**Kick-off: three-finger gripper hand for a mobile robot's arm**

An integrator fits mobile robots to one customer's maintenance hall, where they fetch tools, cans and pipe pieces. Parallel jaws drop too many of these. He wants a hand with two fingers and an opposing thumb, and expects to take ten a year.

What it must do:
- Grip round things from 40 to 75 mm across without being told their shape.
- Each digit holds 1 kg against the palm on oily surfaces (friction 0.2), for minutes at a time.
- Close from fully open in 0.6 s.
- The arm places the hand only roughly, so every fingertip pad must give at least 5 mm to either side and spring back.
- The palm takes a 100 N push towards the wrist.
- Report contact along the digits and at the fingertips.

What it must fit:
- Tool flange ISO 9409-1-50-4-M6. It has no through bore, so the arm's cable comes along the outside.
- Supply 48 V, at most 120 W; data over Ethernet.
- No more than 200 mm from the flange face to the fingertips, and no more than 1.7 kg, or the arm loses too much reach and payload.

The hall is indoors and dry. The integrator's technician must be able to exchange a damaged digit on site with hand tools.

Our cost should stay under €9,000 a hand, with any tooling paid off by the first ten.

We have an ordinary precision workshop for cutting, turning, milling, grinding and sheet metal. Regular suppliers do castings, forgings, plastics, rubber, printing, springs, heat treatment, coatings and circuit boards.

---

## What the grip asks of a digit

To hold 1 kg between one pad and the palm at a friction of 0.2, the pad must press with 9.81 / (2 × 0.2) = 24.5 N. In a straight finger the fingertip pad's middle stands 90 mm from the base joint, so that joint needs 24.5 × 0.090 = 2.2 N m. The grip lasts minutes, so this counts as continuous torque.

A 75 mm part must also get in. The base joints stand 95 mm apart. With both digits upright, the pads leave only 70 mm. So the base joints open 15° outwards, which gives about 85 mm at the height of the part's middle.

## Eight joints, but not eight motors

Two fingers of three links and a thumb of two make eight bending joints.

| Choice | Taken | Alternative | Why it loses |
|---|---|---|---|
| Drive | one gearmotor and one cord per digit | a motor in each joint | 8 × 173 g = 1.38 kg of motors leaves 0.3 kg for the rest, and five more gearmotors strain the €9,000 |
| Transmission | cord over pulleys | bars and cranks | the drive must cross a joint that rocks sideways; a cord can run through that axis |
| Motor position | lying side by side under the palm | standing | 9 mm of wrist, 88 mm of motor and shaft and a 104 mm finger make 201 mm before any joint support |
| Pulley and joint bearings | plain bushes | miniature ball bearings | a pulley carries up to 650 N, about five times what a ball bearing of this size bears |

One cord also adapts the grip. When one link meets the part, the outer links go on closing.

The thumb's motor points the opposite way to the fingers' motors, so all three 80 mm units fit within the body.

## Sharing one pull among three joints

The cord passes the base, middle and tip joints on levers of 8, 5 and 3 mm. A load on the fingertip pad acts on them at 90, 55 and 20 mm, so the levers fall in roughly the same way and the tip doesn't claw. For 24.5 N at the pad the joints ask for:

- base: 24.5 × 90 / 8 = 276 N
- middle: 24.5 × 55 / 5 = 270 N
- tip: 24.5 × 20 / 3 = 163 N

The thumb has no middle joint and needs at most 24.5 × 55 / 8 = 168 N.

The 22 mm motor with its 138:1 planetary gearhead gives 3.3 N m continuously. On a spool of 8 mm working radius that is 412 N in the cord, and 475 N at the 3.8 N m peak. This leaves about a third for friction over the eight pulleys of a finger and for whatever opens the digit again.

Full closing takes 12.6 + 6.5 + 4.3 = 23.4 mm of cord, or 168° of the spool. At 435°/s that is 0.39 s.

The pull would overload a small gearhead's output bearing. The spool therefore also runs in a 10 × 15 × 4 ball bearing in its own carrier. This takes an estimated 300 N, against a static rating of 435 N. The other 175 N of the peak pull stays on the gearhead's bearing, and must be checked against its maker's limit.

## Opening again, and giving sideways

Natural rubber bands on the back of each joint open the digit. Torsion springs would compete with the idlers for the middle of the joints. The bands are 10, 9 and 7.5 mm wide, and clamp plates hold them, so a slack band can be pulled tight again.

Each digit rocks 5° either way on a shaft 14 mm below its base joint. Two steel leaves hold a pin 10 mm beside that shaft, and one works in each direction. With the digits straight, the thumb is the worst case: its pad's middle is 69 mm from the axis and moves 69 × sin 5° = 6.0 mm. A finger's moves 9.1 mm. Bending brings the pads nearer to the axis, and from about 30° at its base the thumb's pad moves less than 5 mm. With 30° at each joint a finger's last link lies level; its pad is then 14 + 35 × cos 30° + 35 × cos 60° − 9 = 53 mm above the axis and moves 4.6 mm. The cord crosses the rocking axis, so rocking hardly changes its length.

## Making ten a year

No die or injection mould pays off over ten hands, so the metal is cut from stock and the free-form body is printed. The only moulds are small ones for rubber.

| Pieces | Material | Process | What it asks of the shape |
|---|---|---|---|
| Phalanges, tips, finger bases, motor mounts, bearing carriers, roll brackets | aluminium 7075-T6 | milled | 3.2 mm slits for pulleys, open to a saw or cutter |
| Digit covers | aluminium 6061-T6 | milled | open at the front |
| Hand base, arm adapter, wrist ring | aluminium 6061-T6 | turned, then milled | round joints |
| Spools | aluminium 7075-T6 | turned, slit on the mill, broached | keyway right through |
| Pivot shafts | stainless 420 | turned, hardened, ground | plain cylinder |
| Roll shafts | stainless 420 | turned, milled | steps about one axis, a slot across for a pulley |
| Leaves | stainless 420 | milled, hardened | thick foot, blended root |
| Pivot caps | stainless 303 | turned | round, with a countersink |
| Band clamps | stainless 304 flat wire | sawn, drilled | the wire's own section |
| Bushes, tip idlers | phosphor bronze | turned | |
| Other pulleys | steel 11SMnPb30 | turned | bought lined bush inside |
| Pads, buffers | nitrile rubber for the pads, as oil swells natural rubber; natural rubber for the buffers | moulded | simple outlines for small moulds |
| Bands | natural rubber sheet | laser-cut | flat strips |
| Shells, palm | PA12 | powder-printed, painted | no draft needed |

7075 goes where cord forces run. Of these pieces the motor mount's bridge bends hardest, with an estimated 200 MPa at the rated pull and 200 × 3.8 / 3.3 = 230 MPa at the peak. The alloy yields at about 500 MPa, but fatigue at the end of the bridge's slot must still be worked out.

## Hanging it on a flange with no way through

The four M6 screws must go in from the hand's side, where the motors would block a key. So a separate adapter is bolted on first. A two-part V-ring, 105 mm across, then clamps the hand to it with two M3 screws reached from the side.

The arm's plug goes into a recess under the fingers, with a notch above it for its latch.

## Bought parts, boards and leads

Gearmotors, ball bearings, lined bushes, dowels, screws, connectors and force-sensing film are bought.

One round board is to carry three motor bridges, the controller and Ethernet; the model has only its outline and connectors yet. Each spool has a magnetic encoder. Each of the eight pads covers a pressure board, and a second film round each fingertip's nose feels a pinch. The pads' leads cross the joints beside the forks and behind the pivot caps, clear of the cord.

## Putting it together, and taking a digit out

Each digit is built and strung on its own motor mount. The main board goes on the base first, then the far finger, thumb and near finger, each with two M3 screws from below. Shells and palm follow. To change a digit, the technician opens the wrist ring, takes off palm and shells, and lifts the modules out in reverse order as far as the damaged one.

The cord is a wearing part. Its anchor pin pushes out once the tip's cover is off, and its knot is reached between the carrier's feet.

## Check against the brief

| Target | Verdict |
|---|---|
| 1 kg per digit | to be tested; needs 276 N of cord pull, 412 N available before friction and the bands' pull; the motor's heat may limit long holds, so the winding's temperature at the holding current must be worked out |
| 40 to 75 mm round parts | they fit in; the wrap is to be tested |
| Closing in 0.6 s | to be tested; 0.39 s plus run-up |
| 5 mm sideways | missed in a closed grip; straight digits give 6.0 mm at the thumb and 9.1 mm at the fingers, but the thumb gives under 5 mm from about 30° of bend, and a finger with 30° at each joint 4.6 mm. The stops must let the digits rock further than 5°, by an angle to be worked out on a 40 mm part; this takes room beside the digits and bends the leaves more, so their stress must be checked. Whether they spring the digits back against friction is to be tested |
| 100 N on the palm | to be tested; three screw bosses and four feet lead it into the frame |
| Contact reports | met in layout; sensitivity to be tested |
| Flange, 48 V, Ethernet | flange met; the motors are wound for 48 V, but its supply circuit and Ethernet are planned on the main board, whose circuit is still to be designed |
| 120 W | planned, and to be tested once the circuit is designed; the controller is to cap the three motors at 90 W together, and the boards take 2.4 W, which makes 92.4 W. The brakes may draw the other 27.6 W, less the converters' losses |
| 200 mm | met; 177 mm |
| 1.7 kg | about 1.4 kg estimated without brakes; to be weighed with them |
| Digit change on site | met with hand tools; the far finger takes longest |
| €9,000 | not costed; three motors, shared digit parts and printed shells serve it, but prices for all pieces, the brakes and a tenth of the moulds must be added up before release |

Weak spots, all still open:
- The cord with its noose is taken to hold 700 N against 475 N. That margin of 1.47 is small and has to be tested. It needs regular changes. A break drops the part, so the cord must be thicker: 1 mm of the same make holds about 700 × (1 / 0.7)² = 1,430 N, 3.0 times the pull, but needs wider grooves in pulleys and spools. It is also stiffer, so its wear on the small pulleys and the jolt when a digit closes on something hard must be checked.
- There is no brake, so the grip lets go when the supply is cut. Each motor must get a spring-applied brake that holds without current, with a release by hand to free trapped fingers. It costs weight and length, and as the far finger's motor already ends at the thumb's mount and the shell, the motors must be laid out anew to make room. Three motors at 0.8 A and 48 V would leave the brakes only 2 W of the 120 W, so the controller is to cap what the motors draw together at 90 W. That costs no grip: closing draws at most 3 × 0.25 A × 48 V = 36 W, and holding up to 4 W a motor.
- At full pull on parts of 60 mm and more, the tips probably curl to their stops and the middle pads lift a little. The pads' forces must be worked out for these sizes, and the idlers or the tips' stops altered to suit.
- A hard fingertip pinch tends to turn into a wrap. The pull at which it does so must be worked out, and the controller must keep a pinch below it.
- The dry hall asks for no seals against water, but the joints are open to dirt, and oil from the parts can reach the natural rubber of bands and buffers. They need shields, or a cleaning interval to be agreed with the integrator. The joints have no encoders of their own; the contact reports come from the pads.

The model that follows doesn't have the brakes, the thicker cord and the wider rocking yet. These three and the open checks above hold up its release.

design.py (build123d, millimetres) builds the pieces and their assembly, and ends with product, the parts list, where each made piece names the folder of its shop programs. Part 1 of 3:

FILE: design.py
import functools
import math
from collections import namedtuple

from build123d import *


# Three-digit tendon hand. Each digit is a module: gearmotor, spool, tendon, roll joint and phalanges.
# Pieces of a digit are drawn with the origin on their lower joint: x to the back, y across, z along.

# ---- Stations of the digits, and their pose (degrees of bend from straight, outward positive)
FINGER_X, FINGER_Y, FINGER_Z = 51, 26, 75.5
THUMB_X, THUMB_Z = -44, 66.5                      # the thumb faces the far finger
POSE = {"near": (5, -3, -25), "far": (10, -12, -25), "thumb": (15, -27)}
BASE_OPEN, BASE_SHUT = 15, 75                     # one range for all; the palm stops an empty finger near 70 and the thumb near 57
MIDDLE_SHUT, TIP_SHUT = 75, 82                    # there the pads meet, and the covers just after
ROLL = 5

# ---- Phalanges
LINK = 35
BODY_LOW, BODY_HIGH = 7.5, 27.5
CORE_HALF, CORE_FRONT, CORE_BACK = 9.5, -9.3, 9.6
RELIEF_X, RELIEF_Z = 7.8, (13, 17)                # the back stands in under the stretching band
LOBE_R, ROOT_R = 5.5, 2.1
TONGUE_HALF, FORK_IN, FORK_OUT = 3.8, 4.1, 7.6
HORN, HORN_R = (1.5, 6.4), 3                      # the tongue's flat that stops the next link when straight, rounded under the band
SLOT_HALF, SLOT_BACK = 1.6, 1.2                   # the tendon's slot
GUIDE, GUIDE_ROOM, SAW_R = (2, 19), 6.4, 25       # the guide pulley stands back, and keeps the cord on the idlers up to 70 degrees
COVER_SCREWS = [(-2, 13), (-2, 24.5)]
TIP_CENTRE, TIP_R, TIP_CORNER = (4.5, 20.3), 13, 4
TIP_FRONT, TIP_NOSE_R, TIP_NOSE_CORNER, TIP_BACK, TIP_POST = -6.1, 11.3, 1.8, 10.3, 12.5
TIP_GUIDE, ANCHOR = (0.3, 9.8), (-1.5, 23.9)      # this guide stands close over the joint and keeps the cord on the tip's idler
TIP_SLOT_BACK, TIP_SLOT_TOP = 5, 22.5
TIP_BAND_R = 1.5                                  # the edge over which the band leaves the tip
TIP_SCREWS = [(3.7, 10.7), (3.7, 22)]
# The anchor pin touches only its buffers. They are oval, with 3 of rubber under the pin, and give about 1 at the full pull, under 6 MPa
ANCHOR_D, BUFFER_D, BUFFER_OVAL, BUFFER_BORE, BUFFER_LONG, BUFFER_SEAT = 5, 7, 2, 4.8, 7, 1.9

# ---- Covers and pads
COVER_HALF, COVER_IN, COVER_FRONT, COVER_BACK, COVER_WALL = 11.5, 9.53, -12.2, 14.5, 1.75
COVER_ROUND, COVER_HOLLOW, TAB_FRONT, TAB_LOW = 5, 3, 6.7, 1.5
GROOVE_WIDE, GROOVE_DEEP, COVER_BEVEL = 5, 0.5, 0.4
SPOT_D, SPOT_DEEP = 4, 0.4                        # seats of the screws' heads
CORNER_LOW, CORNER_HIGH = 5, 3
TIP_COVER_LOW, TIP_COVER_HIGH, TIP_COVER_LEAN, TIP_COVER_WALL = -7, 9.6, 8.5, 2.25
TIP_LOBE_FRONT, TIP_STEP, TIP_NOTCH = -6.2, 7, 21.5
PAD_FRONT, PAD_PROUD, PAD_HALF, PAD_ROUND = -12.5, 0.5, 9.45, 0.5
SENSOR_WIDE, SENSOR_HIGH, SENSOR_THICK = 16, 15.6, 0.8
SENSOR_Z, TIP_SENSOR_Z, SENSOR_LEAD = 18.8, 16.3, (-5, -5.5)
FILM, FILM_AT = (13, 9.8, 0.3), 0.6               # force-sensing film on its spacer frame, over the board's combs only
NOSE_FILM_WIDE, FILM_TAIL = 14, (4, 2, 0.15)      # a second film round the fingertip's nose feels a pinch; its tail ends on the board
TIP_CHIP_TOP = 19                                 # the pockets behind the tip's board end under the buffers
TIP_PAD_RELIEF = 0.25                             # the tip's board has no socket, and the core stands off its bare pads
SOLDER_ROOM = (5.6, 2.4, 0.8)                     # in the pad, over the lead's joints
PAD_SOCKET, PAD_SOCKET_AT = (5.4, 4, 1.75), 6.3   # JST SUR, four poles, with its plug

# ---- Joints
SHAFT_D, SHAFT_TAP, PRESS, RUNNING = 4, 5.5, 0.02, 0.04
RING_PRESS, SLIP = 0.005, 0.02                    # k5 shafts and N6 seats of ball bearings; play of a pin or hub that is pushed in
CAP_D, CAP_THICK, FLANGE_ROOM = 7.5, 1.7, 8
# with its noose: 0.7 mm HMPE in a polyester cover, good for 700 N, and pulled with 475 N at most. That puts up to
# 650 N on a pulley, five times what a ball bearing of this size bears, so pulleys and joints run on plain bushes, at 72 MPa or less
CORD_D, PULLEY_WIDE, PULLEY_HUB, PULLEY_RIM, PULLEY_GROOVE = 0.7, 2.5, 3, 0.5, 1
AXLE_D, GUIDE_CORD_R = 3, 3.85
BUSHES = {"Guide bush": (AXLE_D, 4.5, PULLEY_HUB), "Idler bush": (SHAFT_D, 5.5, PULLEY_HUB)}  # ISO 3547, lined with PTFE
# The cord's lever falls from joint to joint, as that of a load on the fingertip does, so the tip doesn't claw. With these levers and
# the bands below, an empty digit bends all its joints steadily, under a pull that rises from 15 N in the pose to 32 N.
LEVERS = {"Base idler": 8, "Joint pulley": 5, "Tip idler": 3}
IDLER_ROOM, IDLER_LEAN = 8.5, 20                  # the slits are sawn aslant round the base idler

# ---- Return bands of natural rubber, 65 Shore A and 45 at the tip. Each link has one clamp, where two bands lie one on the other, so a band
# stretches over a whole link: 25, 31 and 17.6 with the joints open. The fitter pulls 5.5, 5 and 2.5 of it through its clamp, and leaves that
# tail on to tighten it again. That gives 110, 70 and 27 N mm at the joints, where a level finger's weight asks for 52, 22 and 5; after a set
# of a tenth of the stretch, 70, 47 and 11 are left. At full curl the bands are stretched by 100, 60 and 95 %.
BAND_THICK, BAND_WIDE = 1.5, 10
# A band thins as it stretches, so the clamps that take its full pull squeeze it to about half. On the finger base it wraps the horn,
# which takes most of the pull off that clamp
BAND_GAP, TIP_GAP, KNUCKLE_GAP = 0.8, 0.7, 1
BANDS = {"Base band": (BAND_WIDE, 33), "Middle band": (9, 39), "Tip band": (7.5, 25.5)}  # width and length
CLAMP_WIDE, CLAMP_HIGH, CLAMP_THICK, CLAMP_EDGE, CLAMP_PITCH = 18.2, 4, 1.5, 0.6, 14
BODY_CLAMP, BODY_GAP, TIP_CLAMP = 24, 2 * BAND_GAP, TIP_POST - CLAMP_HIGH / 2

# ---- Finger base and roll joint, about the base joint
ROLL_Z, JOURNAL_D, BUSH_D, BUSH_LONG, BUSH_FLANGE, EAR_R = -14, 4, 6, 3, (7.2, 0.6), 4.4
ROLL_D, ROLL_SEAT_D, SEAT_PRESS, ROLL_FRONT = 7, 6, 0.028, -15.3  # the seat is an H7/s6 fit
LUG_FRONT, LUG_BACK, KNUCKLE_HALF, KNUCKLE_LOW, KNUCKLE_BACK, KNUCKLE_CLAMP = -0.8, 5.5, 9.1, -9.3, 8.4, -7.2
KNUCKLE_R, KNUCKLE_HORN, WING_FRONT, WING_Y = 7.3, (8.2, 4), 1.5, 5
END_PLAY = 0.1
STOP_Y, STOP_Z = 7, -19.5
LUG_LOW = round(ROLL_Z + (STOP_Z - ROLL_Z) * math.cos(math.radians(ROLL)) + STOP_Y * math.sin(math.radians(ROLL)), 2)
LEVER, SPRING_PIN_D, SPRING_PIN_LONG, LEAF_GAP = 10, 3, 6, 2.9   # the pin spreads the leaves, so that both press on it
LEAF_WIDE, LEAF_FOOT, LEAF_TIP, LEAF_ROOT, LEAF_END = 8.5, 2.95, 0.8, -22.5, -30.6  # the two feet lie on each other
BLADE_THICK, BLADE_START, BLADE_BLEND, BLADE_LAND = (1.7, 0.9), -20.8, 4, 1.8  # at its root and its tip; the pin bears on the level land
LEAF_SCREWS = (-24.3, -28.3)
LEAF_SEAT = ROLL_Z - LEAF_FOOT
BRACKET_END, BRACKET_HIGH, BRACKET_SCREWS = -34, 3.4, (-23, -30)

# ---- Drive. The spool runs between the gearhead and a ball bearing in a carrier, which takes 300 N of the full pull
MOTOR_Y, MOTOR_Z, MOTOR_D, GEAR_LONG, MOTOR_LONG = 14.5, -31, 22, 33, 47
FACE_X, PLATE_X, PILOT_D, PILOT_LONG, FACE_PCD, FACE_ANGLES = -8, -5.5, 12, 1, 18, (75, 195, 315)
OUTPUT_D, OUTPUT_END, KEY, KEY_LONG, KEY_OUT, KEYWAY = 6, 0.2, 2, 6, 3.9, 4
SPOOL_R, SPOOL_D, SPOOL_HUB_D, CORD_X = 8, 18, 11, -2.4
SPOOL_X = (-6.7, -5.2, -0.6, -0.3, 3.9)           # hub, flanges, shoulder, journal and its end
GROOVE_X, SPOOL_GROOVE, DEAD_TURNS = -4.1, 2.8, 2  # with the digit shut the groove holds 2.6 turns, in one layer 2.5 wide
KNOT_AT, KNOT_D, CORD_SLIT, RAMP_R = 6, 2, 0.8, 4
SPOOL_BEARING, MAGNET_D, MAGNET_THICK = (10, 15, 4), 6, 2.5  # 6700ZZ, static rating 435 N
CARRIER_R, CARRIER_DECK, CARRIER_END, CARRIER_LIP, CARRIER_ROOM = 9.3, 2, 4.2, 13.6, 9.6
CARRIER_SCREWS, CARRIER_DOWELS, CARRIER_DOWEL = [(1, -38.5), (22.7, -20.9)], [(0, -34.7), (5.5, -42)], (2.5, 6)
ENCODER_X, ENCODER_THICK, ENCODER_POSTS, POST_R, ENCODER_LEAD = 5.7, 1, [(1.6, -28.6), (17, -20.7)], 2.2, (4.4, -32.6)
MOUNT_FRONT, MOUNT_SIDE, MOUNT_OUT, MOUNT_TOP, MOUNT_FOOT = -38, -3, 25.3, -18.4, -45
BRIDGE_LOW, FENCE_Y, SCREW_Y = -25.5, 5.5, 0.7
# At the rated pull the rear roll bush bears on the bridge with 410 N in a fingertip grasp and 490 N in one on the base pad.
# That leaves 130 and 200 MPa at the end of the turn pulley's slot, without help from its axle
TURN_SLOT, STRAP_Y, STRAP_END, BRIDGE_BLEND = (-0.9, 8.7), 13, 1.3, 1.6
NECK_ROOT, NECK_SIDE, NECK_KNEE, NECK_BLEND = -6.6, -8.2, -22.3, 8
KEEL_KNEE, KEEL_IN, KEEL_LOW, KEEL_ROOT = (-3.5, -27.6), -1, -30.8, -35
TURN_PULLEY = (GUIDE_CORD_R, -23)
BASE_PULLEY = (CORD_X - GUIDE_CORD_R, ROLL_Z)
FOOT_SCREWS, FOOT_DOWEL = (-34.5, -27), -17
PALM_BOSS_Z, FINGER_WELL, THUMB_WELL = -11.5, (-13, 18), (-17.5, 21.5)

# ---- Wrist
WRIST_R, RING_R, RING_IN, RING_LOW, RING_HIGH, RING_GAP = 50, 52.5, 41, 0.6, 8.8, 0.5
RING_SCREW_X, RING_SEAT_Y, SCALLOP_WIDE, SCALLOP_OUT = 47.5, -7.5, 6, 2.4
RING_RELIEF_R, RING_RELIEF = 50.2, 140
JOIN_Z, RIM_R, RIM_THICK, RIM_BEVEL, NECK_R = 4.7, 43.5, 1.2, 15, 40.3   # V-rims of the coupling
HUB_R, HUB_Z, BASE_BORE, KEY_PIN = 34, 7, 22, (-37.2, 0)
TOOL_PCD, TOOL_PILOT, TOOL_FLANGE, TOOL_DEEP, ADAPTER_BORE = 50, 31.5, 64, 2, 24  # ISO 9409-1-50-4-M6
PLATE_R, PLATE_FLAT, PLATE_LOW, PLATE_TOP = 47.4, -45, 9, 11
SEAT_REACH, SEAT_IN, SEAT_FAR, POST_Y, POST_WIDE, POST_TOP = -12, 12, 40, (-35, -29.5), 7, 43.5
BOARD_Z, BOARD_THICK, BOARD_R = 14, 1.6, 44
BOARD_SCREWS = [(-37, -7), (-13, -35), (3.5, 36), (36, 13)]
PLUGS = {"Motor plug": (5.9, 4.5, 8), "Encoder plug": (8, 2.9, 6.3), "Sensor plug": (6, 2.9, 6.3)}  # JST PH and SH, mated
PLUG_AT = {"Motor plug": {"near": (-13.5, -18), "far": (-4, -18), "thumb": (5.5, -18)},
           "Encoder plug": {"near": (5.5, -32), "far": (5.5, -25), "thumb": (-6, -25)},
           "Sensor plug": {"near": (-4.5, -38.5), "far": (4.5, -38.5), "thumb": (-4.8, -32)}}
# The arm's cable comes from outside its flange, and plugs into a recess in the shell under the fingers
WRIST_SOCKET, SOCKET_X, SOCKET_Y, SOCKET_TAB = (9.9, 16.2, 7.4), 49, -2, 9.3  # Molex Micro-Fit 3.0 43045-0800, its mouth, and the board under it
SOCKET_PEG_D, SOCKET_PEGS = 3, [(SOCKET_X - 4.6, SOCKET_Y + y) for y in (-2.35, 2.35)]
SOCKET_CATCH, CATCH_BACK = (2, 1.4, 1.4), 3.4     # the catch on its top, and how far behind the mouth the plug's latch hooks it
INLET_HALF, INLET_HIGH, INLET_SLOPE, INLET_WALL = 10, 26.2, 28, 1.4
LATCH_HALF, LATCH_OUT = 4, 3                      # the notch for that latch runs up through the wall, and out into the roof
NEAR_WELLS, SHELL_SEAT = [(x, POST_Y[0], 40) for x in (-27, 27)], 1.5
FAR_WELLS = [(x, SEAT_FAR, 17) for x in (-19, 19)]

# ---- Shell. Columns round the head: x and y of the wall, rim height, wall thickness; the knee, under which
# the wall turns in; radius and height of the belly below it; and the height at which that leaves the wrist's cylinder.
SHELL_LOW, SHELL_WALL, RECESS_WALL, RIM_ROUND, RIM_LAND = 9.1, 2.3, 3, 3, 0.6
SEAM_Y, SEAM_STEP, SEAM, THUMB_SILL = 12.5, 23, 0.2, 62.8
COLUMNS = [
    (-56.1, 11, 66, 3.4, 36, 50.5, 25, 14),
    (-55.2, 1, 67, 3.5, 36, 50, 28, 16),
    (-54.5, -9, 67.5, 3.5, 37.5, 50, 30, 18),
    (-51.5, -19, 70, 3.5, 38.5, 50, 31, 18),
    (-45.8, -28, 71, 3.5, 40, 50, 33, 18),
    (-38.5, -36, 69, 3.5, 44, 50, 37.5, 18),
    (-30.5, -42.5, 66.5, 3.5, 51, 50, 45, 18),
    (-21, -46.5, 65.5, 3.5, 55, 50, 49, 18),
    (-10, -49.6, 65.5, 3.5, 55, 50, 49, 18),
    (3, -50.4, 65.5, 3.5, 55, 50, 49, 18),
    (15, -48.4, 66, 3.5, 55, 50, 49, 18),
    (27, -44.8, 69, 3.5, 56, 50, 49, 18),
    (38, -43.3, 75.5, 3.5, 57, 50, 49, 18),
    (47, -43, 79.5, 3.5, 58, 50.5, 48.5, 17),
    (56, -43, 80, 3.3, 60, 54, 47, 16),
    (63, -40.5, 75, 2.8, 62, 60.5, 45, 15),
    (66.3, -33, 70.5, 2.4, 58, 66.5, 42, 14),
    (66.5, -21, 70, 2.3, 54, 66.5, 40, 14),
    (66.5, -8, 70, 2.3, 54, 65, 39, 14),
    (66.5, 8, 70, 2.3, 54, 65, 39, 14),
    (66.5, 24, 70, 2.3, 54, 69, 39, 13),
    (66.5, 39, 69, 2.3, 54, 76, 39, 12),
    (63.3, 51.2, 68, 2.3, 54, 81.4, 38, 11),
    (53, 54.4, 69, 2.3, 54, 76, 35, 11),
    (37, 54.4, 70.5, 2.3, 54, 65.8, 33, 12),
    (20, 54.4, 69.3, 2.3, 54, 58, 33, 15),
    (0, 54.4, 68, 2.3, 54, 54.4, 35, 18),
    (-20, 54.4, 66.8, 2.3, 54, 58, 37, 15),
    (-36, 54.3, 66.5, 2.3, 54, 65.1, 39, 12),
    (-47, 49.5, 66, 2.3, 56, 66, 44, 12),
    (-54.5, 40, 64.5, 2.3, 58, 65, 47, 12),
    (-58.3, 30.5, 63, 2.3, 57, 63, 43, 12),
    (-58.3, 21, 63, 2.3, 52, 58.5, 35, 13),
]
SCOOP = [(-41.3, 43.5), (-41.3, 37), (-43, 27), (-45.5, 19), (-50.6, 8)]  # y and z of the side recess, from its crease down
BROW = (-52, 64)
FRAME_SIZE, FRAME_Z, FRAME_Y, FRAME_LEAN = (44, 15), 35.9, -42.6, 8  # the frame stands out below, and sinks into the wall under the brow
WINDOW_SIZE, WINDOW_Z, WINDOW_Y, DIMPLE_X, DIMPLE_Z = (39, 11), 36.9, -40.8, 15, 39.3
CHEEK_END, BROW_R, BROW_SHIFT = [(-21, 70), (-21, 56, 12), (-23, 46)], 50.5, 1.5  # the cheek ends in a step, from which the brow runs out
FLUTES = [(26, -43.5, 25.2), (28, -45.2, 19.6), (22, -47.3, 14.4)]      # length, y and z of the grooves between the ribs
FLUTE_R, FLUTE_DEEP = 3, 0.8
FAR_EAR_X, FAR_EAR_R, FAR_EAR_AT, SHOULDER_Z = 44, 12.5, (51, 67), 67.5
COVER_PLAY = 0.4                                  # inside the near ear, round the cover of the open finger on its roll stop

# ---- Palm: heights of its face over a grid
PALM_X = (-60, -52, -45, -37, -28, -16, -3, 10, 21, 30, 38, 46, 53, 60, 67)
PALM_ROWS = {
    -54: (62, 67, 72, 70.5, 67.5, 66.8, 66.7, 66.8, 67.6, 70, 75.5, 81.5, 82, 78, 69),
    -38: (62, 67.3, 72.5, 70, 67, 65.5, 65, 65.6, 67.4, 69.8, 75.5, 81.7, 82.3, 78, 69),
    -20: (62, 67.5, 73, 69.7, 66.5, 64.6, 64, 64.8, 67.3, 69.8, 75.7, 81.8, 82.5, 78.3, 69),
    0: (62, 67.5, 73, 69.5, 66.3, 64.4, 64, 64.7, 67.2, 69.8, 75.7, 81.8, 82.5, 78.3, 69),
    18: (62, 67.5, 72.8, 69.3, 66, 64.4, 64, 64.8, 67.3, 69.8, 75.7, 81.8, 82.5, 78.3, 69),
    32: (62, 67, 71.5, 69, 66, 64.8, 64.7, 65.6, 67.6, 70.3, 76.5, 82, 82.5, 78.3, 69),
    43: (62, 66, 69.5, 68.3, 66.5, 66, 66.2, 67.2, 68.8, 71.5, 76.5, 81, 81, 77, 69),
    50: (62, 65, 67.3, 67.2, 66.8, 66.8, 67.5, 68.4, 69.5, 71, 73.3, 75, 75, 73, 68),
    57: (62, 64, 65.5, 66, 66.5, 67, 68, 68.8, 69.3, 69, 68, 66.5, 66, 66, 65),
}
PALM_LOW, PALM_PLAY, NOTCH_HALF, NOTCH_FRONT, WELL_D, WELL_SEAT = 61.5, 0.3, 13.6, -20.5, 6.2, 2
TREAD_PITCH, TREAD_SIZE, TREAD_AT, TREAD_HIGH, TREAD_X = (13.9, 9.5), (10.6, 7.2), (7.5, -33), 0.7, (-40, 48)
FOOT_AT, FOOT_R, FOOT_GAP = (-35.5, 7.5), (2.4, 3.4), 0.2   # feet that lead a grasp from the palm into the mounts
PALM_FIELD = (-17, 24, -17, 29)                   # the plain field in the middle of the tread

# ---- Holes: kind, size, mouth, direction and depth
Bore = namedtuple("Bore", "kind d at way depth")
PITCH = {2: 0.4, 2.5: 0.45, 3: 0.5}
CLEAR = {2: 2.2, 2.5: 2.7, 3: 3.4, 6: 6.6}
LEAD_IN, DOWEL_FLOOR, DRILL_POINT = 0.3, 0.6, 140
X, Y, Z = Vector(1, 0, 0), Vector(0, 1, 0), Vector(0, 0, 1)
SIDES = (1, -1)
UP = (Align.CENTER, Align.CENTER, Align.MIN)
CUT = Mode.SUBTRACT


def pilot(d):
    """The drill that goes before a reamer."""
    return round(d - (0.1 if d < 3.5 else 0.2), 1)


def drill(holes):
    """Cuts holes: "plain", "flat" bottomed, a blind "tap" or a "thread" right through, "ream" right through,
    a blind reamed "dowel" hole, a bored "seat" with a flat floor, or a 90 degree "sink"."""
    for kind, d, at, way, depth in holes:
        with Locations(Plane(at, z_dir=way)):
            if kind == "sink":
                Cone(d / 2, d / 2 - depth, depth, align=UP, mode=CUT)
                continue
            Cylinder(d / 2, depth, align=UP, mode=CUT)
            if kind == "tap":
                Cylinder((d - PITCH[d]) / 2, depth + 2 * PITCH[d], align=UP, mode=CUT)
            if kind == "dowel":
                Cylinder(pilot(d) / 2, depth + DOWEL_FLOOR, align=UP, mode=CUT)
                with Locations((0, 0, depth + DOWEL_FLOOR)):
                    Cone(pilot(d) / 2, 0, pilot(d) / 2 / math.tan(math.radians(DRILL_POINT / 2)), align=UP, mode=CUT)
            if kind in ("ream", "dowel", "seat"):
                Cone(d / 2 + LEAD_IN, d / 2, LEAD_IN, align=UP, mode=CUT)


def sunk(d, at, way, depth):
    """A clearance hole with the countersink of an ISO 10642 screw."""
    return [Bore("plain", CLEAR[d], at, way, depth), Bore("sink", 2.24 * d, at, way, (2.24 * d - CLEAR[d]) / 2)]


def block(xs, ys, zs, mode=Mode.ADD):
    with Locations((min(xs), min(ys), min(zs))):
        Box(abs(xs[1] - xs[0]), abs(ys[1] - ys[0]), abs(zs[1] - zs[0]), align=(Align.MIN,) * 3, mode=mode)


def outline(corners, plane=Plane.XY):
    """A sketch through corners (u, v), or (u, v, radius) where a corner is rounded."""
    with BuildSketch(plane) as sketch:
        with BuildLine():
            Polyline([c[:2] for c in corners], close=True)
        make_face()
        for corner in corners:
            if len(corner) == 3:
                fillet(sketch.vertices().sort_by_distance((*corner[:2], 0))[0], corner[2])
    return sketch.sketch


def turned(corners):
    """A piece of revolution about z through corners (radius, z)."""
    with BuildPart() as piece:
        revolve(outline(corners, Plane.XZ), Axis.Z)
    return piece.part


def rotated(point, angle):
    """A point (x, z) of a digit, leant outward by angle."""
    c, s = math.cos(math.radians(angle)), math.sin(math.radians(angle))
    return point[0] * c + point[1] * s, point[1] * c - point[0] * s


# ---------------------------------------------------------------- Covers and pads

def cover_holes(screws):
    return [Bore(kind, d, (x, side * COVER_HALF, z), -Y * side, depth) for x, z in screws for side in SIDES
            for kind, d, depth in (("flat", SPOT_D, SPOT_DEEP), ("plain", CLEAR[2], 2.5))]


def cover_section(wall):
    """Across a cover, with x = 0 on its back: the outside with its groove, and the hollow."""
    half, groove = COVER_HALF, GROOVE_WIDE / 2
    outside = [(-40, -half), (0, -half, COVER_ROUND), (0, -groove), (-GROOVE_DEEP, -groove), (-GROOVE_DEEP, groove),
               (0, groove), (0, half, COVER_ROUND), (-40, half)]
    hollow = [(-41, -COVER_IN), (-wall, -COVER_IN, COVER_HOLLOW), (-wall, COVER_IN, COVER_HOLLOW), (-41, COVER_IN)]
    return outline(outside) - outline(hollow)


def cover_side():
    return outline([(COVER_FRONT, BODY_LOW, CORNER_LOW), (TAB_FRONT, BODY_LOW, ROOT_R), (TAB_FRONT, TAB_LOW, 1.5),
                    (COVER_BACK, TAB_LOW), (COVER_BACK, BODY_HIGH), (COVER_FRONT, BODY_HIGH, CORNER_HIGH)], Plane.XZ)


def make_phalanx_cover():
    side, section = cover_side(), Pos(COVER_BACK, 0, 0) * cover_section(COVER_WALL)
    with BuildPart() as cover:
        extrude(side, COVER_HALF, both=True)
        chamfer(cover.faces().filter_by(Axis.Y).edges(), COVER_BEVEL)
        extrude(section, LINK, both=True, mode=Mode.INTERSECT)
        drill(cover_holes(COVER_SCREWS))
    return cover.part


def tip_crown(radius, corner, start_z, before, after):
    """The fingertip's side: the points before, an arc over the front, a round top, and the points after."""
    x, z = TIP_CENTRE
    start = (x - math.sqrt(radius ** 2 - (start_z - z) ** 2), start_z)
    top, back = (x, z + radius), (x + corner, z + radius - corner)
    with BuildSketch(Plane.XZ) as side:
        with BuildLine():
            RadiusArc(start, top, radius)
            RadiusArc(top, back, corner)
            Polyline(back, *after, *before, start)
        make_face()
    return side.sketch


def tip_cover_side():
    front, back = TIP_CENTRE[0] - TIP_R, TIP_CENTRE[0] + TIP_CORNER
    crest = COVER_BACK + (TIP_COVER_HIGH - TIP_COVER_LOW) * math.tan(math.radians(TIP_COVER_LEAN))
    cheek = tip_crown(TIP_R, TIP_CORNER, TIP_NOTCH, [(front, TIP_STEP), (front + 0.6, TIP_NOTCH - 1.5)], [(back, TIP_STEP)])
    hood = outline([(TIP_LOBE_FRONT, TIP_COVER_LOW, 6.5), (COVER_BACK, TIP_COVER_LOW), (crest, TIP_COVER_HIGH),
                    (TIP_LOBE_FRONT, TIP_COVER_HIGH)], Plane.XZ)
    return cheek + hood


def make_tip_cover():
    side = tip_cover_side()
    section = Pos(COVER_BACK, 0, TIP_COVER_LOW) * Rot(0, TIP_COVER_LEAN, 0) * cover_section(TIP_COVER_WALL)
    with BuildPart() as cover:
        extrude(side, COVER_HALF, both=True)
        chamfer(cover.faces().filter_by(Axis.Y).edges(), COVER_BEVEL)
        extrude(section, 2 * LINK, both=True, mode=Mode.INTERSECT)
        drill(cover_holes(TIP_SCREWS))
    return cover.part


def sensor_room(face, middle, open_below=0):
    """In a pad: it bears on the film alone, and stands clear of the board and its solder joints."""
    front, half, (y, z), (wide, high, deep) = face - SENSOR_THICK, SENSOR_HIGH / 2 + 0.1, SENSOR_LEAD, SOLDER_ROOM
    block((front - FILM[2], face + 1), (-SENSOR_WIDE / 2 - 0.1, SENSOR_WIDE / 2 + 0.1), (middle - half - open_below, middle + half), CUT)
    block((front - deep, front), (y - wide / 2, y + wide / 2), (middle + z - high / 2 - open_below, middle + z + high / 2), CUT)


def make_pad(hollow=True):
    side = outline([(PAD_FRONT, BODY_LOW, CORNER_LOW), (0, BODY_LOW), (0, BODY_HIGH), (PAD_FRONT, BODY_HIGH, CORNER_HIGH)], Plane.XZ)
    with BuildPart() as pad:
        extrude(side, PAD_HALF, both=True)
        fillet(pad.faces().filter_by(Axis.Y).edges(), PAD_ROUND)
        split(bisect_by=Plane.YZ.offset(CORE_FRONT), keep=Keep.BOTTOM)
        if hollow:
            sensor_room(CORE_FRONT, SENSOR_Z)
    return pad.part


NOSE_START, NOSE_BACK = TIP_CENTRE[1] + math.sqrt(TIP_NOSE_R ** 2 - (TIP_CENTRE[0] - TIP_FRONT) ** 2), TIP_CENTRE[0] + TIP_NOSE_CORNER


def tip_nose():
    return tip_crown(TIP_NOSE_R, TIP_NOSE_CORNER, NOSE_START, [(TIP_FRONT, BODY_LOW)], [(NOSE_BACK, BODY_LOW)])


def make_tip_pad(hollow=True):
    low, radius, back = TIP_SENSOR_Z - SENSOR_HIGH / 2, TIP_R + PAD_PROUD, TIP_CENTRE[0] + TIP_CORNER
    side, nose = tip_crown(radius, TIP_CORNER, TIP_CENTRE[1], [(TIP_CENTRE[0] - radius, low)], [(back, low)]), tip_nose()
    over_film = tip_crown(TIP_NOSE_R + FILM[2], TIP_NOSE_CORNER, NOSE_START, [(TIP_FRONT, BODY_LOW)], [(NOSE_BACK, BODY_LOW)])
    with BuildPart() as pad:
        extrude(side, PAD_HALF, both=True)
        fillet(pad.faces().filter_by(Axis.Y).edges().filter_by_position(Axis.Z, low + 1, LINK), PAD_ROUND)
        if hollow:
            extrude(nose, CORE_HALF, both=True, mode=CUT)
            extrude(over_film, NOSE_FILM_WIDE / 2 + 0.2, both=True, mode=CUT)
            block((0, back + 1), (-CORE_HALF, CORE_HALF), (0, TIP_POST + ROOT_R), CUT)
            sensor_room(TIP_FRONT, TIP_SENSOR_Z, open_below=2)
            block((TIP_FRONT - SENSOR_THICK - FILM[2], 0), (-FILM_TAIL[0] / 2 - 0.5, FILM_TAIL[0] / 2 + 0.5), (TIP_SENSOR_Z, NOSE_START + FILM[2]), CUT)
    return pad.part


# ---------------------------------------------------------------- Shells and palm

def bezier(points, t):
    while len(points) > 1:
        points = [a * (1 - t) + b * t for a, b in zip(points, points[1:])]
    return points[0]


def wall_point(k, inset):
    """Column k's place in plan, moved inward square to the wall."""
    before, here, after = (Vector(*COLUMNS[(k + i) % len(COLUMNS)][:2]) for i in (-1, 0, 1))
    along = ((here - before).normalized() + (after - here).normalized()).normalized()
    return here + Z.cross(along) * inset


def ring_through(points):
    """A closed curve with one point on each column."""
    first = math.atan2(COLUMNS[0][1], COLUMNS[0][0])
    angles = [(math.atan2(c[1], c[0]) - first) % math.tau for c in COLUMNS]
    return Wire([Edge.make_spline(points, periodic=True, parameters=[*angles, math.tau])])


def recess_y(z):
    """How far out the side recess leaves the wall at height z."""
    line = [*SCOOP[::-1], BROW]
    return next((y0 + (y1 - y0) * (z - z0) / (z1 - z0) for (y0, z0), (y1, z1) in zip(line, line[1:]) if z0 <= z <= z1), BROW[0])


def wall_runs(k, inside):
    """Column k's wall from the foot to the knee, as runs of points: on the outside, or on the inside."""
    _, _, _, wall, knee_z, belly_r, belly_z, foot_z = COLUMNS[k]
    top, out, inset = wall_point(k, wall * inside), wall_point(k, 0).normalized(), SHELL_WALL * inside
    bulge = min(max(belly_r - WRIST_R, 0) / 10, 1)
    foot = out * (WRIST_R - inset) + Z * (foot_z + inset)
    belly = top.normalized() * min(belly_r - inset * (1 + 0.2 * bulge), top.length + 1) + Z * (belly_z + inset / 2)
    knee = top + Z * (knee_z + inset / 2)
    rise, step = Z * (belly.Z - foot.Z), knee - belly
    runs = [[out * (WRIST_R - inset) + Z * SHELL_LOW, foot],
            [bezier([foot, foot + rise * 0.15 + (belly - foot - rise) * 0.1, belly - rise * 0.45, belly], i / 3) for i in range(4)],
            [bezier([belly, belly + step * 0.55 - Z * step.Z * 0.3, knee - Z * step.Z * 0.4, knee], i / 3) for i in range(4)]]
    if inside:
        runs = [[Vector(p.X, max(p.Y, recess_y(p.Z) + RECESS_WALL), p.Z) for p in run] for run in runs]
    return runs


def column(k):
    """Column k all round the wall: up the outside, over the rim and down the inside."""
    rim, wall = COLUMNS[k][2:4]
    outside, inside = wall_runs(k, False), [run[::-1] for run in wall_runs(k, True)[::-1]]
    edge = [wall_point(k, (wall - RIM_LAND) * (1 - math.cos(turn))) + Z * (rim - RIM_ROUND * (1 - math.sin(turn)))
            for turn in map(math.radians, (0, 30, 60, 90))]
    lip = wall_point(k, wall) + Z * rim
    return [*outside, [outside[-1][-1], edge[0]], edge, [edge[-1], lip], [lip, inside[0][0]], *inside]


@functools.cache
def shell():
    """Both halves of the shell, before the seam parts them."""
    bands = [[ring_through(list(ring)) for ring in zip(*runs)] for runs in zip(*map(column, range(len(COLUMNS))))]
    skin = [face for rings in bands for face in Shell.make_loft(rings, ruled=len(rings) == 2).faces()]
    return Solid(Shell([Face(bands[0][0], [bands[-1][-1]]), *skin]))


def wall_line(inset):
    """The inside of the rim in plan, moved further in by inset."""
    return Face(ring_through([wall_point(k, c[3] + inset) for k, c in enumerate(COLUMNS)]))


def near_side(grow):
    """All on the near side of the seam, which steps aside under the thumb."""
    with BuildPart() as side:
        block((-80, 80), (-70, grow), (0, 100))
        block((-80, 0), (-70, SEAM_Y + grow), (SEAM_STEP - grow, 100))
    return side.part


def screw_wells(wells, way, reach):
    """Bosses inside the wall, and the wells of the screws that hold a half shell."""
    with BuildPart() as bosses:
        with Locations([Plane(at, z_dir=way) for at in wells]):
            Cylinder(4.2, reach, align=UP)
        Cylinder(WRIST_R - 1, 100, align=UP, mode=Mode.INTERSECT)
    well = turned([(0, -1), (1.45, -1), (1.45, SHELL_SEAT), (2.6, SHELL_SEAT), (2.6, 20), (0, 20)])
    return bosses.part, Part() + [Plane(at, z_dir=way) * well for at in wells]


def thumb_room():
    # pockets in the wall for the thumb's encoder board, its screw, the bearing carrier, the mount's bridge and the band's clamp
    face, clamp = THUMB_X - ENCODER_X - ENCODER_THICK, THUMB_X - KNUCKLE_BACK - CLAMP_THICK - 0.3
    plate, heads = FINGER_Y + CLAMP_WIDE / 2 + 1.1, FINGER_Y + CLAMP_PITCH / 2 + 1.8
    behind = outline([(face, SEAM_Y), (clamp - 1.1, SEAM_Y), (clamp - 1.1, heads), (clamp, plate), (face, plate)])
    with BuildPart() as room:
        block((face - 0.4, face + 4), (2.5, 20), (30.3, 44))
        block((face - 1.5, face + 4), (4.5, 14), (43, 48.5))
        block((face - 2.3, face + 4), (20, 32), (40.5, 48))
        for (y, z), r in (((MOTOR_Y, MOTOR_Z), CARRIER_R), (CARRIER_SCREWS[0], 2.3)):
            with Locations(Plane((THUMB_X, FINGER_Y - y, THUMB_Z + z), z_dir=-X)):
                Cylinder(r + 0.5, CARRIER_END + 0.6, align=UP)
        extrude(Pos(0, 0, 56.5) * behind, 10, dir=Z)
        block((face - 15, face + 4), (SEAM_Y, FINGER_Y + NOTCH_HALF), (THUMB_SILL, 70))
    return room.part


def leaf_room(y):
    block((FINGER_X + LEAF_END - 0.4, FINGER_X + 6), (y + FENCE_Y - 0.2, y + LEVER + LEAF_WIDE / 2 + 0.4), (50, FINGER_Z + ROLL_Z + 4.4), CUT)


def inlet():
    """The walls of the recess round the wrist socket, and its room: for the plug, for a finger on its latch, and a notch in which the latch rides over the catch."""
    top, (_, wide, high), rise = BOARD_Z + BOARD_THICK, WRIST_SOCKET, math.tan(math.radians(INLET_SLOPE))

    def wedge(back, low, grow):
        side = outline([(back, low), (back + 25, low), (back + 25, INLET_HIGH + grow + 25 * rise), (back, INLET_HIGH + grow)], Plane.XZ)
        return extrude(Pos(0, SOCKET_Y, 0) * side, INLET_HALF + grow, both=True)

    walls = (wedge(SOCKET_X - INLET_WALL - 1, top + 3, INLET_WALL) - shell()).solids().sort_by(Axis.X)[0]
    recess = wedge(SOCKET_X, BOARD_Z - 0.5, 0)
    with BuildPart() as room:
        add(recess)
        block((40, SOCKET_X), (SOCKET_Y - INLET_HALF, SOCKET_Y + INLET_HALF), (BOARD_Z - 0.5, top + 0.5))
        block((40, SOCKET_X), (SOCKET_Y - wide / 2 - 0.4, SOCKET_Y + wide / 2 + 0.4), (top, top + high + 0.4))
        block((40, SOCKET_X + LATCH_OUT), (SOCKET_Y - LATCH_HALF, SOCKET_Y + LATCH_HALF), (top, INLET_HIGH + 5))
    return Pos(1, 0, 0) * walls, room.part


def cover_room():
    """The room of the near finger's lowest cover, with the finger open and rolled out to its stop."""
    with BuildPart() as room:
        with BuildSketch(Plane.XY.offset(TAB_LOW - COVER_PLAY)):
            RectangleRounded(2 * (COVER_BACK + COVER_PLAY), 2 * (COVER_HALF + COVER_PLAY), COVER_ROUND + COVER_PLAY)
        extrude(amount=BODY_LOW)
    return STATIONS["near"] * Pos(0, 0, ROLL_Z) * Rot(ROLL, 0, 0) * Pos(0, 0, -ROLL_Z) * Rot(0, BASE_OPEN, 0) * room.part


def make_near_shell():
    (bosses, wells), (walls, socket) = screw_wells(NEAR_WELLS, -Y, 5), inlet()
    with BuildSketch(Plane.YZ) as recess:
        with BuildLine():
            ThreePointArc(SCOOP[::2])
            Polyline(SCOOP[-1], (-60, SCOOP[-1][1]), (-60, BROW[1]), BROW, SCOOP[0])
        make_face()
    with BuildPart() as frame:
        with BuildSketch(Plane((0, FRAME_Y, FRAME_Z), x_dir=X, z_dir=-Y.rotate(Axis.X, -FRAME_LEAN))):
            RectangleRounded(*FRAME_SIZE, 6.5)
        extrude(amount=-3)
        fillet(frame.faces().filter_by(GeomType.PLANE).sort_by(Axis.Y)[0].edges(), 0.9)
    with BuildPart() as window:
        with BuildSketch(Plane.XZ.offset(-WINDOW_Y)):
            with Locations((0, WINDOW_Z)):
                RectangleRounded(*WINDOW_SIZE, 4.5)
        extrude(amount=4)
        fillet(window.edges().group_by(Axis.Y)[-1], 1.2)
    beside_cheek = outline([*CHEEK_END, (12, CHEEK_END[-1][1]), (12, CHEEK_END[0][1])], Plane.XZ)
    with BuildPart() as step:
        extrude(beside_cheek, 60, dir=-Y)
        with Locations((BROW_SHIFT, 0, 0)):
            Cylinder(BROW_R, 100, align=UP, mode=CUT)
    with BuildPart() as hollow:
        extrude(Pos(-36, 0, 0) * recess.sketch, 72, dir=X)
        add(frame.part, mode=CUT)
        add([window.part, step.part])
        with Locations([(side * DIMPLE_X, WINDOW_Y - 1.1, DIMPLE_Z) for side in SIDES]):
            Sphere(2)
        for length, y, z in FLUTES:
            with BuildPart(Plane((0, y - FLUTE_R + FLUTE_DEEP, z), z_dir=X)) as flute:
                Cylinder(FLUTE_R, length)
                fillet(flute.edges().filter_by(GeomType.CIRCLE), FLUTE_R - 0.6)
    with BuildPart() as half:
        add(shell())
        add([bosses, walls])
        add(hollow.part + wells + thumb_room() + socket, mode=CUT)
        add(cover_room(), mode=CUT)
        add(near_side(-SEAM / 2), mode=Mode.INTERSECT)
    return half.part


def make_far_shell():
    (bosses, wells), (walls, socket) = screw_wells(FAR_WELLS, Y, 9), inlet()
    ear_y = FINGER_Y + NOTCH_HALF + 0.5
    with BuildPart() as shoulder:
        extrude(Pos(0, 0, SHOULDER_Z) * wall_line(-0.7), SHELL_WALL, dir=-Z)
        with BuildPart() as ear:
            with BuildSketch(Plane.XZ.offset(-ear_y + 1)):
                with Locations(FAR_EAR_AT):
                    Circle(FAR_EAR_R)
            extrude(amount=-4.5)
            fillet(ear.edges().group_by(Axis.Y)[-1], 2)
        block((FAR_EAR_X, 70), (ear_y, 60), (PALM_LOW, 95), Mode.INTERSECT)
        leaf_room(FINGER_Y)
    with BuildPart() as half:
        add(shell())
        add([bosses, shoulder.part, walls])
        add(wells + thumb_room() + socket, mode=CUT)
        with Locations(Plane((FINGER_X + FACE_X - GEAR_LONG - MOTOR_LONG, FINGER_Y + MOTOR_Y, FINGER_Z + MOTOR_Z), z_dir=X)):
            Cylinder(MOTOR_D / 2 + 0.5, 8, align=UP, mode=CUT)  # room for the far motor's end
        add(near_side(SEAM / 2), mode=CUT)
    return half.part


STATIONS = {"near": Pos(FINGER_X, -FINGER_Y, FINGER_Z), "far": Pos(FINGER_X, FINGER_Y, FINGER_Z),
            "thumb": Pos(THUMB_X, FINGER_Y, THUMB_Z) * Rot(0, 0, 180)}
WELLS = [(at * Pos(*(THUMB_WELL if digit == "thumb" else FINGER_WELL), PALM_BOSS_Z)).position for digit, at in STATIONS.items()]

PALM_FEET = [*((at * Pos(*FOOT_AT, MOUNT_TOP)).position for at in STATIONS.values()), Vector(NEAR_WELLS[0][0], POST_Y[1] - FOOT_R[0], POST_TOP)]


def under_palm(lift, thick):
    face = Face.make_surface_from_array_of_points([[Vector(x, y, z + lift) for x, z in zip(PALM_X, row)] for y, row in PALM_ROWS.items()], tol=0.02, max_deg=3)
    return Solid.extrude(face, -Z * thick)


def palm_plan(inset):
    with BuildSketch() as plan:
        add(wall_line(PALM_PLAY + inset))
        for digit, station in STATIONS.items():
            outer = 10 * (digit == "near")        # beside the near finger the notch is open to the ear
            with Locations(Location((station.position.X, station.position.Y), station.orientation.Z) * Pos(NOTCH_FRONT + 25, -outer / 2)):
                RectangleRounded(50 + 2 * inset, 2 * (NOTCH_HALF + inset) + outer, 1.5, mode=CUT)
        with Locations((FAR_EAR_X - PALM_PLAY - inset, FINGER_Y)):
            Rectangle(40, 40, align=Align.MIN, mode=CUT)
    return plan.sketch


def tread():
    (step_x, step_y), (wide, high) = TREAD_PITCH, TREAD_SIZE
    spots = [(TREAD_AT[0] + i * step_x / 2, TREAD_AT[1] + (j + i % 2 / 2) * step_y) for i in range(-7, 7) for j in range(-2, 10)]
    x0, x1, y0, y1 = PALM_FIELD
    border = palm_plan(1.2)
    with BuildSketch() as studs:
        with Locations([spot for spot in spots if TREAD_X[0] < spot[0] < TREAD_X[1]]):
            Polygon((wide / 2, 0), (0, high / 2), (-wide / 2, 0), (0, -high / 2))
        with Locations(((x0 + x1) / 2, (y0 + y1) / 2)):
            RectangleRounded(x1 - x0, y1 - y0, 3, mode=CUT)
        with Locations([(at.X, at.Y) for at in WELLS]):
            Circle(WELL_D / 2 + 1, mode=CUT)
        add(border, mode=Mode.INTERSECT)
    return [face for face in studs.faces() if face.area > 4]


def make_palm():
    plan, studs = palm_plan(0), tread()
    undercut = outline([(-44.8, PALM_LOW), (-46.8, PALM_LOW + 4), (-50, PALM_LOW)], Plane.YZ)  # clears the side recess
    with BuildPart() as raised:
        extrude(studs, 90, dir=Z)
        add(under_palm(TREAD_HIGH, 2), mode=Mode.INTERSECT)
    with BuildPart() as palm:
        extrude(Pos(0, 0, PALM_LOW) * plan, 30, dir=Z)
        add(under_palm(0, 30), mode=Mode.INTERSECT)
        add(raised.part)
        for y in (-FINGER_Y, FINGER_Y):           # room for the mounts' bosses and the leaves
            block((FINGER_X + LEAF_ROOT - 1.2, FINGER_X - 8.5), (y + 10, y + MOUNT_OUT + 0.6), (50, FINGER_Z + PALM_BOSS_Z), CUT)
            leaf_room(y)
        extrude(undercut, 30, both=True, mode=CUT)
        with Locations(WELLS[2]):
            Cone(4.8, 7.6, PALM_LOW + 0.5 - WELLS[2].Z, align=UP)
        for at in PALM_FEET:
            with Locations(at + Z * FOOT_GAP):
                Cone(*FOOT_R, PALM_LOW + 0.5 - at.Z, align=UP)
        for at in WELLS:
            drill([Bore("plain", CLEAR[3], at, Z, 5), Bore("flat", WELL_D, at + Z * WELL_SEAT, Z, 25)])
    return palm.part


# ---------------------------------------------------------------- Phalanges

def tongue(lobe, foot, back, corner, lean=0):
    """The side of a tongue about its joint: a lobe, and a straight back from foot up to the rounded horn that stops the next link."""
    touch = math.atan2(BODY_LOW, HORN[0]) + math.acos(lobe / math.hypot(HORN[0], BODY_LOW))
    front, flank = rotated((HORN[0], BODY_LOW), lean), rotated((lobe * math.cos(touch), lobe * math.sin(touch)), lean)
    horn = front[1] - (back - front[0]) * math.tan(math.radians(lean))
    return outline([(0, 0), (foot, 0), (back, horn, corner), front, flank], Plane.XZ) + Plane.XZ * Circle(lobe)


def idler_slit(lean, reach):
    """Saws a slit round the base idler, down to a floor that faces the joint from the side that lean points to."""
    with Locations(Rot(0, lean, 0) * Pos(0, 0, IDLER_ROOM - reach)):
        Box(40, 2 * SLOT_HALF, reach, align=UP, mode=CUT)

def band_seat(floor, low, high):
    """The channel of the bands in a back. The clamp is screwed down on the lands beside it, which set the squeeze."""
    block((floor, 20), (-BAND_CHANNEL, BAND_CHANNEL), (low, high), CUT)


def neck(root):
    """The bar from a joint's middle to the body at root, with its fillets."""
    wide, deep = LOBE_R + ROOT_R + 0.2, root + math.copysign(1, root)
    return outline([(-LOBE_R, 0), (LOBE_R, 0), (LOBE_R, root, ROOT_R), (wide, root), (wide, deep), (-wide, deep), (-wide, root), (-LOBE_R, root, ROOT_R)], Plane.XZ)


def fork(front):
    """The fork at a phalanx's lower joint, under a body that begins at front."""
    side = neck(BODY_LOW) + Plane.XZ * Circle(LOBE_R)
    with BuildPart() as cheeks:
        extrude(side, FORK_OUT, both=True)
        block((-20, 20), (-FORK_IN, FORK_IN), (-20, BODY_LOW), CUT)
        split(bisect_by=Plane.YZ.offset(front))
    return cheeks.part


def core_holes(screws, guide, back, clamp):
    shoulder = FORK_OUT - BUSH_FLANGE[1]
    holes = [Bore("ream", BUSH_D, (0, shoulder, 0), -Y, shoulder + FORK_OUT), Bore("sink", BUSH_D + 2 * LEAD_IN, (0, -shoulder, 0), Y, LEAD_IN),
             Bore("ream", AXLE_D + SLIP, (guide[0], CORE_HALF, guide[1]), -Y, 2 * CORE_HALF)]
    for side in SIDES:
        holes.append(Bore("flat", FLANGE_ROOM, (0, side * FORK_OUT, 0), -Y * side, BUSH_FLANGE[1]))
        holes += [Bore("tap", 2, (x, side * CORE_HALF, z), -Y * side, 4.2) for x, z in screws]
        holes.append(Bore("tap", 2, (back, side * CLAMP_PITCH / 2, clamp), -X, 4.2))
    return holes


def sensor_pockets(middle, top=None):
    # room behind a pressure board: for its chip, its lead, the lead's way out beside the fork, and its socket
    low, high = middle - SENSOR_HIGH / 2, middle + SENSOR_HIGH / 2
    top = top or high - 4.4
    return [((2.3, 8.2), (low + 0.6, top), 1.6), ((-7.6, -2.3), (BODY_LOW - 3, top), 1.6),
            ((-CORE_HALF - 2, -2.3), (BODY_LOW - 3, BODY_LOW + 3), 1.6), ((-3.7, 3.7), (top, high + 4), 2)]


def pocket(face, ys, zs, depth):
    with BuildSketch(Plane.YZ.offset(face + depth)) as plan:
        with Locations((sum(ys) / 2, sum(zs) / 2)):
            RectangleRounded(ys[1] - ys[0], zs[1] - zs[0], 1.3)
    extrude(plan.sketch, -depth - 1, mode=CUT)


PHALANX_HOLES = [*core_holes(COVER_SCREWS, GUIDE, CORE_BACK, BODY_CLAMP), Bore("ream", SHAFT_D, (0, TONGUE_HALF, LINK), -Y, 2 * TONGUE_HALF)]
TIP_HOLES = core_holes(TIP_SCREWS, TIP_GUIDE, TIP_BACK, TIP_CLAMP)
BAND_CHANNEL = BAND_WIDE / 2 + 0.25


def make_phalanx():
    side, cheeks = Pos(0, 0, LINK) * (tongue(LOBE_R, LOBE_R, HORN[1], HORN_R) + neck(BODY_HIGH - LINK)), fork(CORE_FRONT)
    body = outline([(CORE_FRONT, BODY_LOW), (RELIEF_X, BODY_LOW), (RELIEF_X, RELIEF_Z[0], ROOT_R), (CORE_BACK, RELIEF_Z[1]),
                    (CORE_BACK, BODY_HIGH), (CORE_FRONT, BODY_HIGH)], Plane.XZ)
    with BuildPart() as core:
        extrude(body, CORE_HALF, both=True)
        add(cheeks)
        extrude(side, TONGUE_HALF, both=True)
        for room in sensor_pockets(SENSOR_Z):
            pocket(CORE_FRONT, *room)
        block((-20, SLOT_BACK), (-SLOT_HALF, SLOT_HALF), (0, 2 * LINK), CUT)
        block((-20, 20), (-SLOT_HALF, SLOT_HALF), (LINK - LOBE_R, 2 * LINK), CUT)
        with Locations(Plane((GUIDE_ROOM - SAW_R, 0, GUIDE[1]), z_dir=Y)):
            Cylinder(SAW_R, 2 * SLOT_HALF, mode=CUT)
        idler_slit(IDLER_LEAN, IDLER_ROOM)
        band_seat(CORE_BACK - BODY_GAP, 0, LINK)
        drill(PHALANX_HOLES)
    return core.part


def make_tip():
    nose, cheeks = tip_nose(), fork(TIP_FRONT)
    post = outline([(0, BODY_LOW), (TIP_BACK, BODY_LOW), (TIP_BACK, TIP_POST), (NOSE_BACK, TIP_POST, ROOT_R), (NOSE_BACK, TIP_POST + 3), (0, TIP_POST + 3)], Plane.XZ)
    floor = TIP_BACK - TIP_GAP
    edge = outline([(0, 0), (0, BODY_LOW), (floor, BODY_LOW, TIP_BAND_R), (floor, TIP_POST), (20, TIP_POST), (20, 0)], Plane.XZ)
    with BuildPart() as core:
        extrude(nose + post, CORE_HALF, both=True)
        add(cheeks)
        *rooms, socket = sensor_pockets(TIP_SENSOR_Z, TIP_CHIP_TOP)
        for room in (*rooms, (*socket[:2], TIP_PAD_RELIEF)):
            pocket(TIP_FRONT, *room)
        with BuildSketch(Plane.YZ.offset(TIP_SLOT_BACK)):
            with Locations((0, TIP_SLOT_TOP / 2)):
                SlotOverall(TIP_SLOT_TOP, 2 * SLOT_HALF, rotation=90)
        extrude(amount=-20, mode=CUT)
        with BuildSketch(Plane.XZ):
            with Locations((ANCHOR[0], ANCHOR[1] - BUFFER_OVAL / 2)):
                SlotCenterToCenter(BUFFER_OVAL, BUFFER_D, rotation=90)
        extrude(amount=CORE_HALF, both=True, mode=CUT)
        extrude(edge, FORK_IN, both=True, mode=CUT)
        band_seat(floor, 0, LINK)
        drill(TIP_HOLES)
    return core.part


KNUCKLE_HOLES = [Bore("ream", SHAFT_D, (0, TONGUE_HALF, 0), -Y, 2 * TONGUE_HALF),
                 Bore("ream", ROLL_SEAT_D, (LUG_FRONT, 0, ROLL_Z), X, LUG_BACK - LUG_FRONT),
                 Bore("ream", SPRING_PIN_D - PRESS, (WING_FRONT, LEVER, ROLL_Z), X, LUG_BACK - WING_FRONT),
                 *[Bore("tap", 2, (KNUCKLE_BACK, side * CLAMP_PITCH / 2, KNUCKLE_CLAMP), -X, 4.2) for side in SIDES]]


def make_finger_base():
    """Carries the base joint, and rocks sideways on the roll shaft."""
    sweep, top, seat = LOBE_R + 0.4, KNUCKLE_CLAMP + CLAMP_HIGH / 2, KNUCKLE_BACK - KNUCKLE_GAP
    root = outline([(-KNUCKLE_R, KNUCKLE_LOW), (seat, KNUCKLE_LOW), (seat, top + 1.3), (KNUCKLE_HORN[0], -0.5), (KNUCKLE_HORN[0], 0), (-KNUCKLE_R, 0)], Plane.XZ)
    head = tongue(KNUCKLE_R, KNUCKLE_HORN[0], *KNUCKLE_HORN, BASE_OPEN) + root
    shoulder = outline([(-KNUCKLE_R, KNUCKLE_LOW), (KNUCKLE_BACK, KNUCKLE_LOW), (KNUCKLE_BACK, top), (0, top), (0, -sweep), (-KNUCKLE_R, -sweep)], Plane.XZ) - Plane.XZ * Circle(sweep)
    wing, under = LEVER + 2.7, ROLL_Z - 2.7
    lug = outline([(-KNUCKLE_HALF + 1, LUG_LOW), (KNUCKLE_HALF - 1, LUG_LOW), (wing, under), (wing, ROLL_Z + 2), (KNUCKLE_HALF, KNUCKLE_LOW),
                   (-KNUCKLE_HALF, KNUCKLE_LOW), (-KNUCKLE_HALF, under)], Plane.YZ.offset(LUG_FRONT))
    with BuildPart() as base:
        extrude(head, TONGUE_HALF, both=True)
        extrude(shoulder, KNUCKLE_HALF, both=True)
        extrude(lug, LUG_BACK - LUG_FRONT, dir=X)
        block((LUG_FRONT, WING_FRONT), (WING_Y, wing), (LUG_LOW, KNUCKLE_LOW), CUT)
        idler_slit(180 - IDLER_LEAN, 3 * IDLER_ROOM)
        band_seat(seat, -20, top)
        drill(KNUCKLE_HOLES)
    return base.part


def tube(bore, outside, length, edge=0.2):
    r, big = bore / 2, outside / 2
    return [(r, 0), (big - edge, 0), (big, edge), (big, length - edge), (big - edge, length), (r, length)]


PIVOT_HALF = FORK_OUT + END_PLAY
PIVOT_SHAFT = tube(2.5 - PITCH[2.5], SHAFT_D - RUNNING, 2 * PIVOT_HALF, LEAD_IN)


def make_pivot_shaft():
    """Slides through bushes, tongue and idler; its caps keep it in, and leave the fork free."""
    with BuildPart() as shaft:
        add(turned(PIVOT_SHAFT))
        drill([Bore("flat", 2.5, (0, 0, 0), Z, SHAFT_TAP), Bore("flat", 2.5, (0, 0, 2 * PIVOT_HALF), -Z, SHAFT_TAP)])
    return shaft.part


CAP_SINK = 2.24 * 2.5


def make_pivot_cap():
    hole, sink, r = CLEAR[2.5] / 2, CAP_SINK / 2, CAP_D / 2
    return turned([(hole, 0), (r, 0), (r, CAP_THICK - 0.2), (r - 0.2, CAP_THICK), (sink, CAP_THICK), (hole, CAP_THICK - sink + hole)])


def flanged_bush(long):
    r, bore, flange, neck_at = (BUSH_D + 1.5 * PRESS) / 2, JOURNAL_D / 2, BUSH_FLANGE[0] / 2, long - BUSH_FLANGE[1]
    return [(bore, 0), (r - LEAD_IN, 0), (r, LEAD_IN), (r, neck_at), (flange, neck_at), (flange, long), (bore + LEAD_IN, long), (bore, long - LEAD_IN)]


JOINT_BUSH_IN = TONGUE_HALF + END_PLAY
JOINT_BUSH = flanged_bush(FORK_OUT - JOINT_BUSH_IN)


def make_joint_bush():
    # pressed into a fork's cheek up to its flange and greased; its inner end stands proud and centres the tongue
    return turned(JOINT_BUSH)


def pulley(bore, cord_r):
    """Floats on its axle; the hub keeps its sides off the slit's walls."""
    r, root, side, flank = bore / 2, cord_r - CORD_D / 2, (PULLEY_HUB - PULLEY_WIDE) / 2, (PULLEY_HUB - PULLEY_GROOVE) / 2
    half = [(r + 0.6, 0), (r + 0.6, side), (root + PULLEY_RIM, side), (root + PULLEY_RIM, flank - 0.4), (root, flank)]
    return [(r, 0), *half, *[(at, PULLEY_HUB - z) for at, z in half[::-1]], (r + 0.2, PULLEY_HUB), (r, PULLEY_HUB - 0.2)]


# name: its bush, or none where it is of bronze itself, and the radius of the cord on it
PULLEY_SIZES = {"Guide pulley": ("Guide bush", GUIDE_CORD_R), **{name: (None if name == "Tip idler" else "Idler bush", r) for name, r in LEVERS.items()}}
PULLEYS = {name: pulley(BUSHES[bush][1] if bush else SHAFT_D, r) for name, (bush, r) in PULLEY_SIZES.items()}


def make_pulley(name):
    return turned(PULLEYS[name])


def make_buffer():
    # Shore A65 rubber, the spring and damper in series with the tendon. It grips the anchor pin, which is pushed out
    # to change the tendon once the cover is off
    with BuildPart() as buffer:
        with BuildSketch():
            with Locations((BUFFER_OVAL / 2, 0)):
                SlotCenterToCenter(BUFFER_OVAL, BUFFER_D)
        extrude(amount=BUFFER_LONG)
        chamfer(buffer.edges().group_by(Axis.Z)[0], LEAD_IN)
        drill([Bore("plain", BUFFER_BORE, (0, 0, 0), Z, BUFFER_LONG)])
    return buffer.part


def make_band(name):
    """A return band: its width sets the stiffness, and is more than the slit of the tongue that it rides on."""
    wide, long = BANDS[name]
    with BuildPart() as band:
        Box(long, wide, BAND_THICK, align=UP)
    return band.part


CLAMP_HOLES = [Bore("plain", CLEAR[2], (0, side * CLAMP_PITCH / 2, CLAMP_THICK), -Z, CLAMP_THICK) for side in SIDES]


def make_band_clamp():
    """Cut from cold-rolled flat wire, whose round edges spare the bands."""
    with BuildPart() as clamp:
        with BuildSketch(Plane.XZ):
            RectangleRounded(CLAMP_HIGH, CLAMP_THICK, CLAMP_EDGE, align=(Align.CENTER, Align.MIN))
        extrude(amount=CLAMP_WIDE / 2, both=True)
        drill(CLAMP_HOLES)
    return clamp.part


# ---------------------------------------------------------------- Roll joint and drive

LEAF_HOLES = [Bore("plain", CLEAR[2], (x, 0, LEAF_FOOT), -Z, LEAF_FOOT) for x in LEAF_SCREWS]


def make_leaf():
    """A tapered blade on a thick foot, which takes the screws and keeps the bending away from their holes."""
    (root, tip), land = BLADE_THICK, LEAF_FOOT - LEAF_GAP / 2
    side = outline([(LEAF_END, 0), (BLADE_START, 0), (LEAF_TIP, land - tip), (LEAF_TIP, land), (LEAF_TIP - BLADE_LAND, land),
                    (BLADE_START, root, BLADE_BLEND), (LEAF_ROOT, LEAF_FOOT), (LEAF_END, LEAF_FOOT)], Plane.XZ)
    with BuildPart() as leaf:
        extrude(side, LEAF_WIDE / 2, both=True)
        drill(LEAF_HOLES)
    return leaf.part


EAR_THICK = BUSH_LONG - BUSH_FLANGE[1]
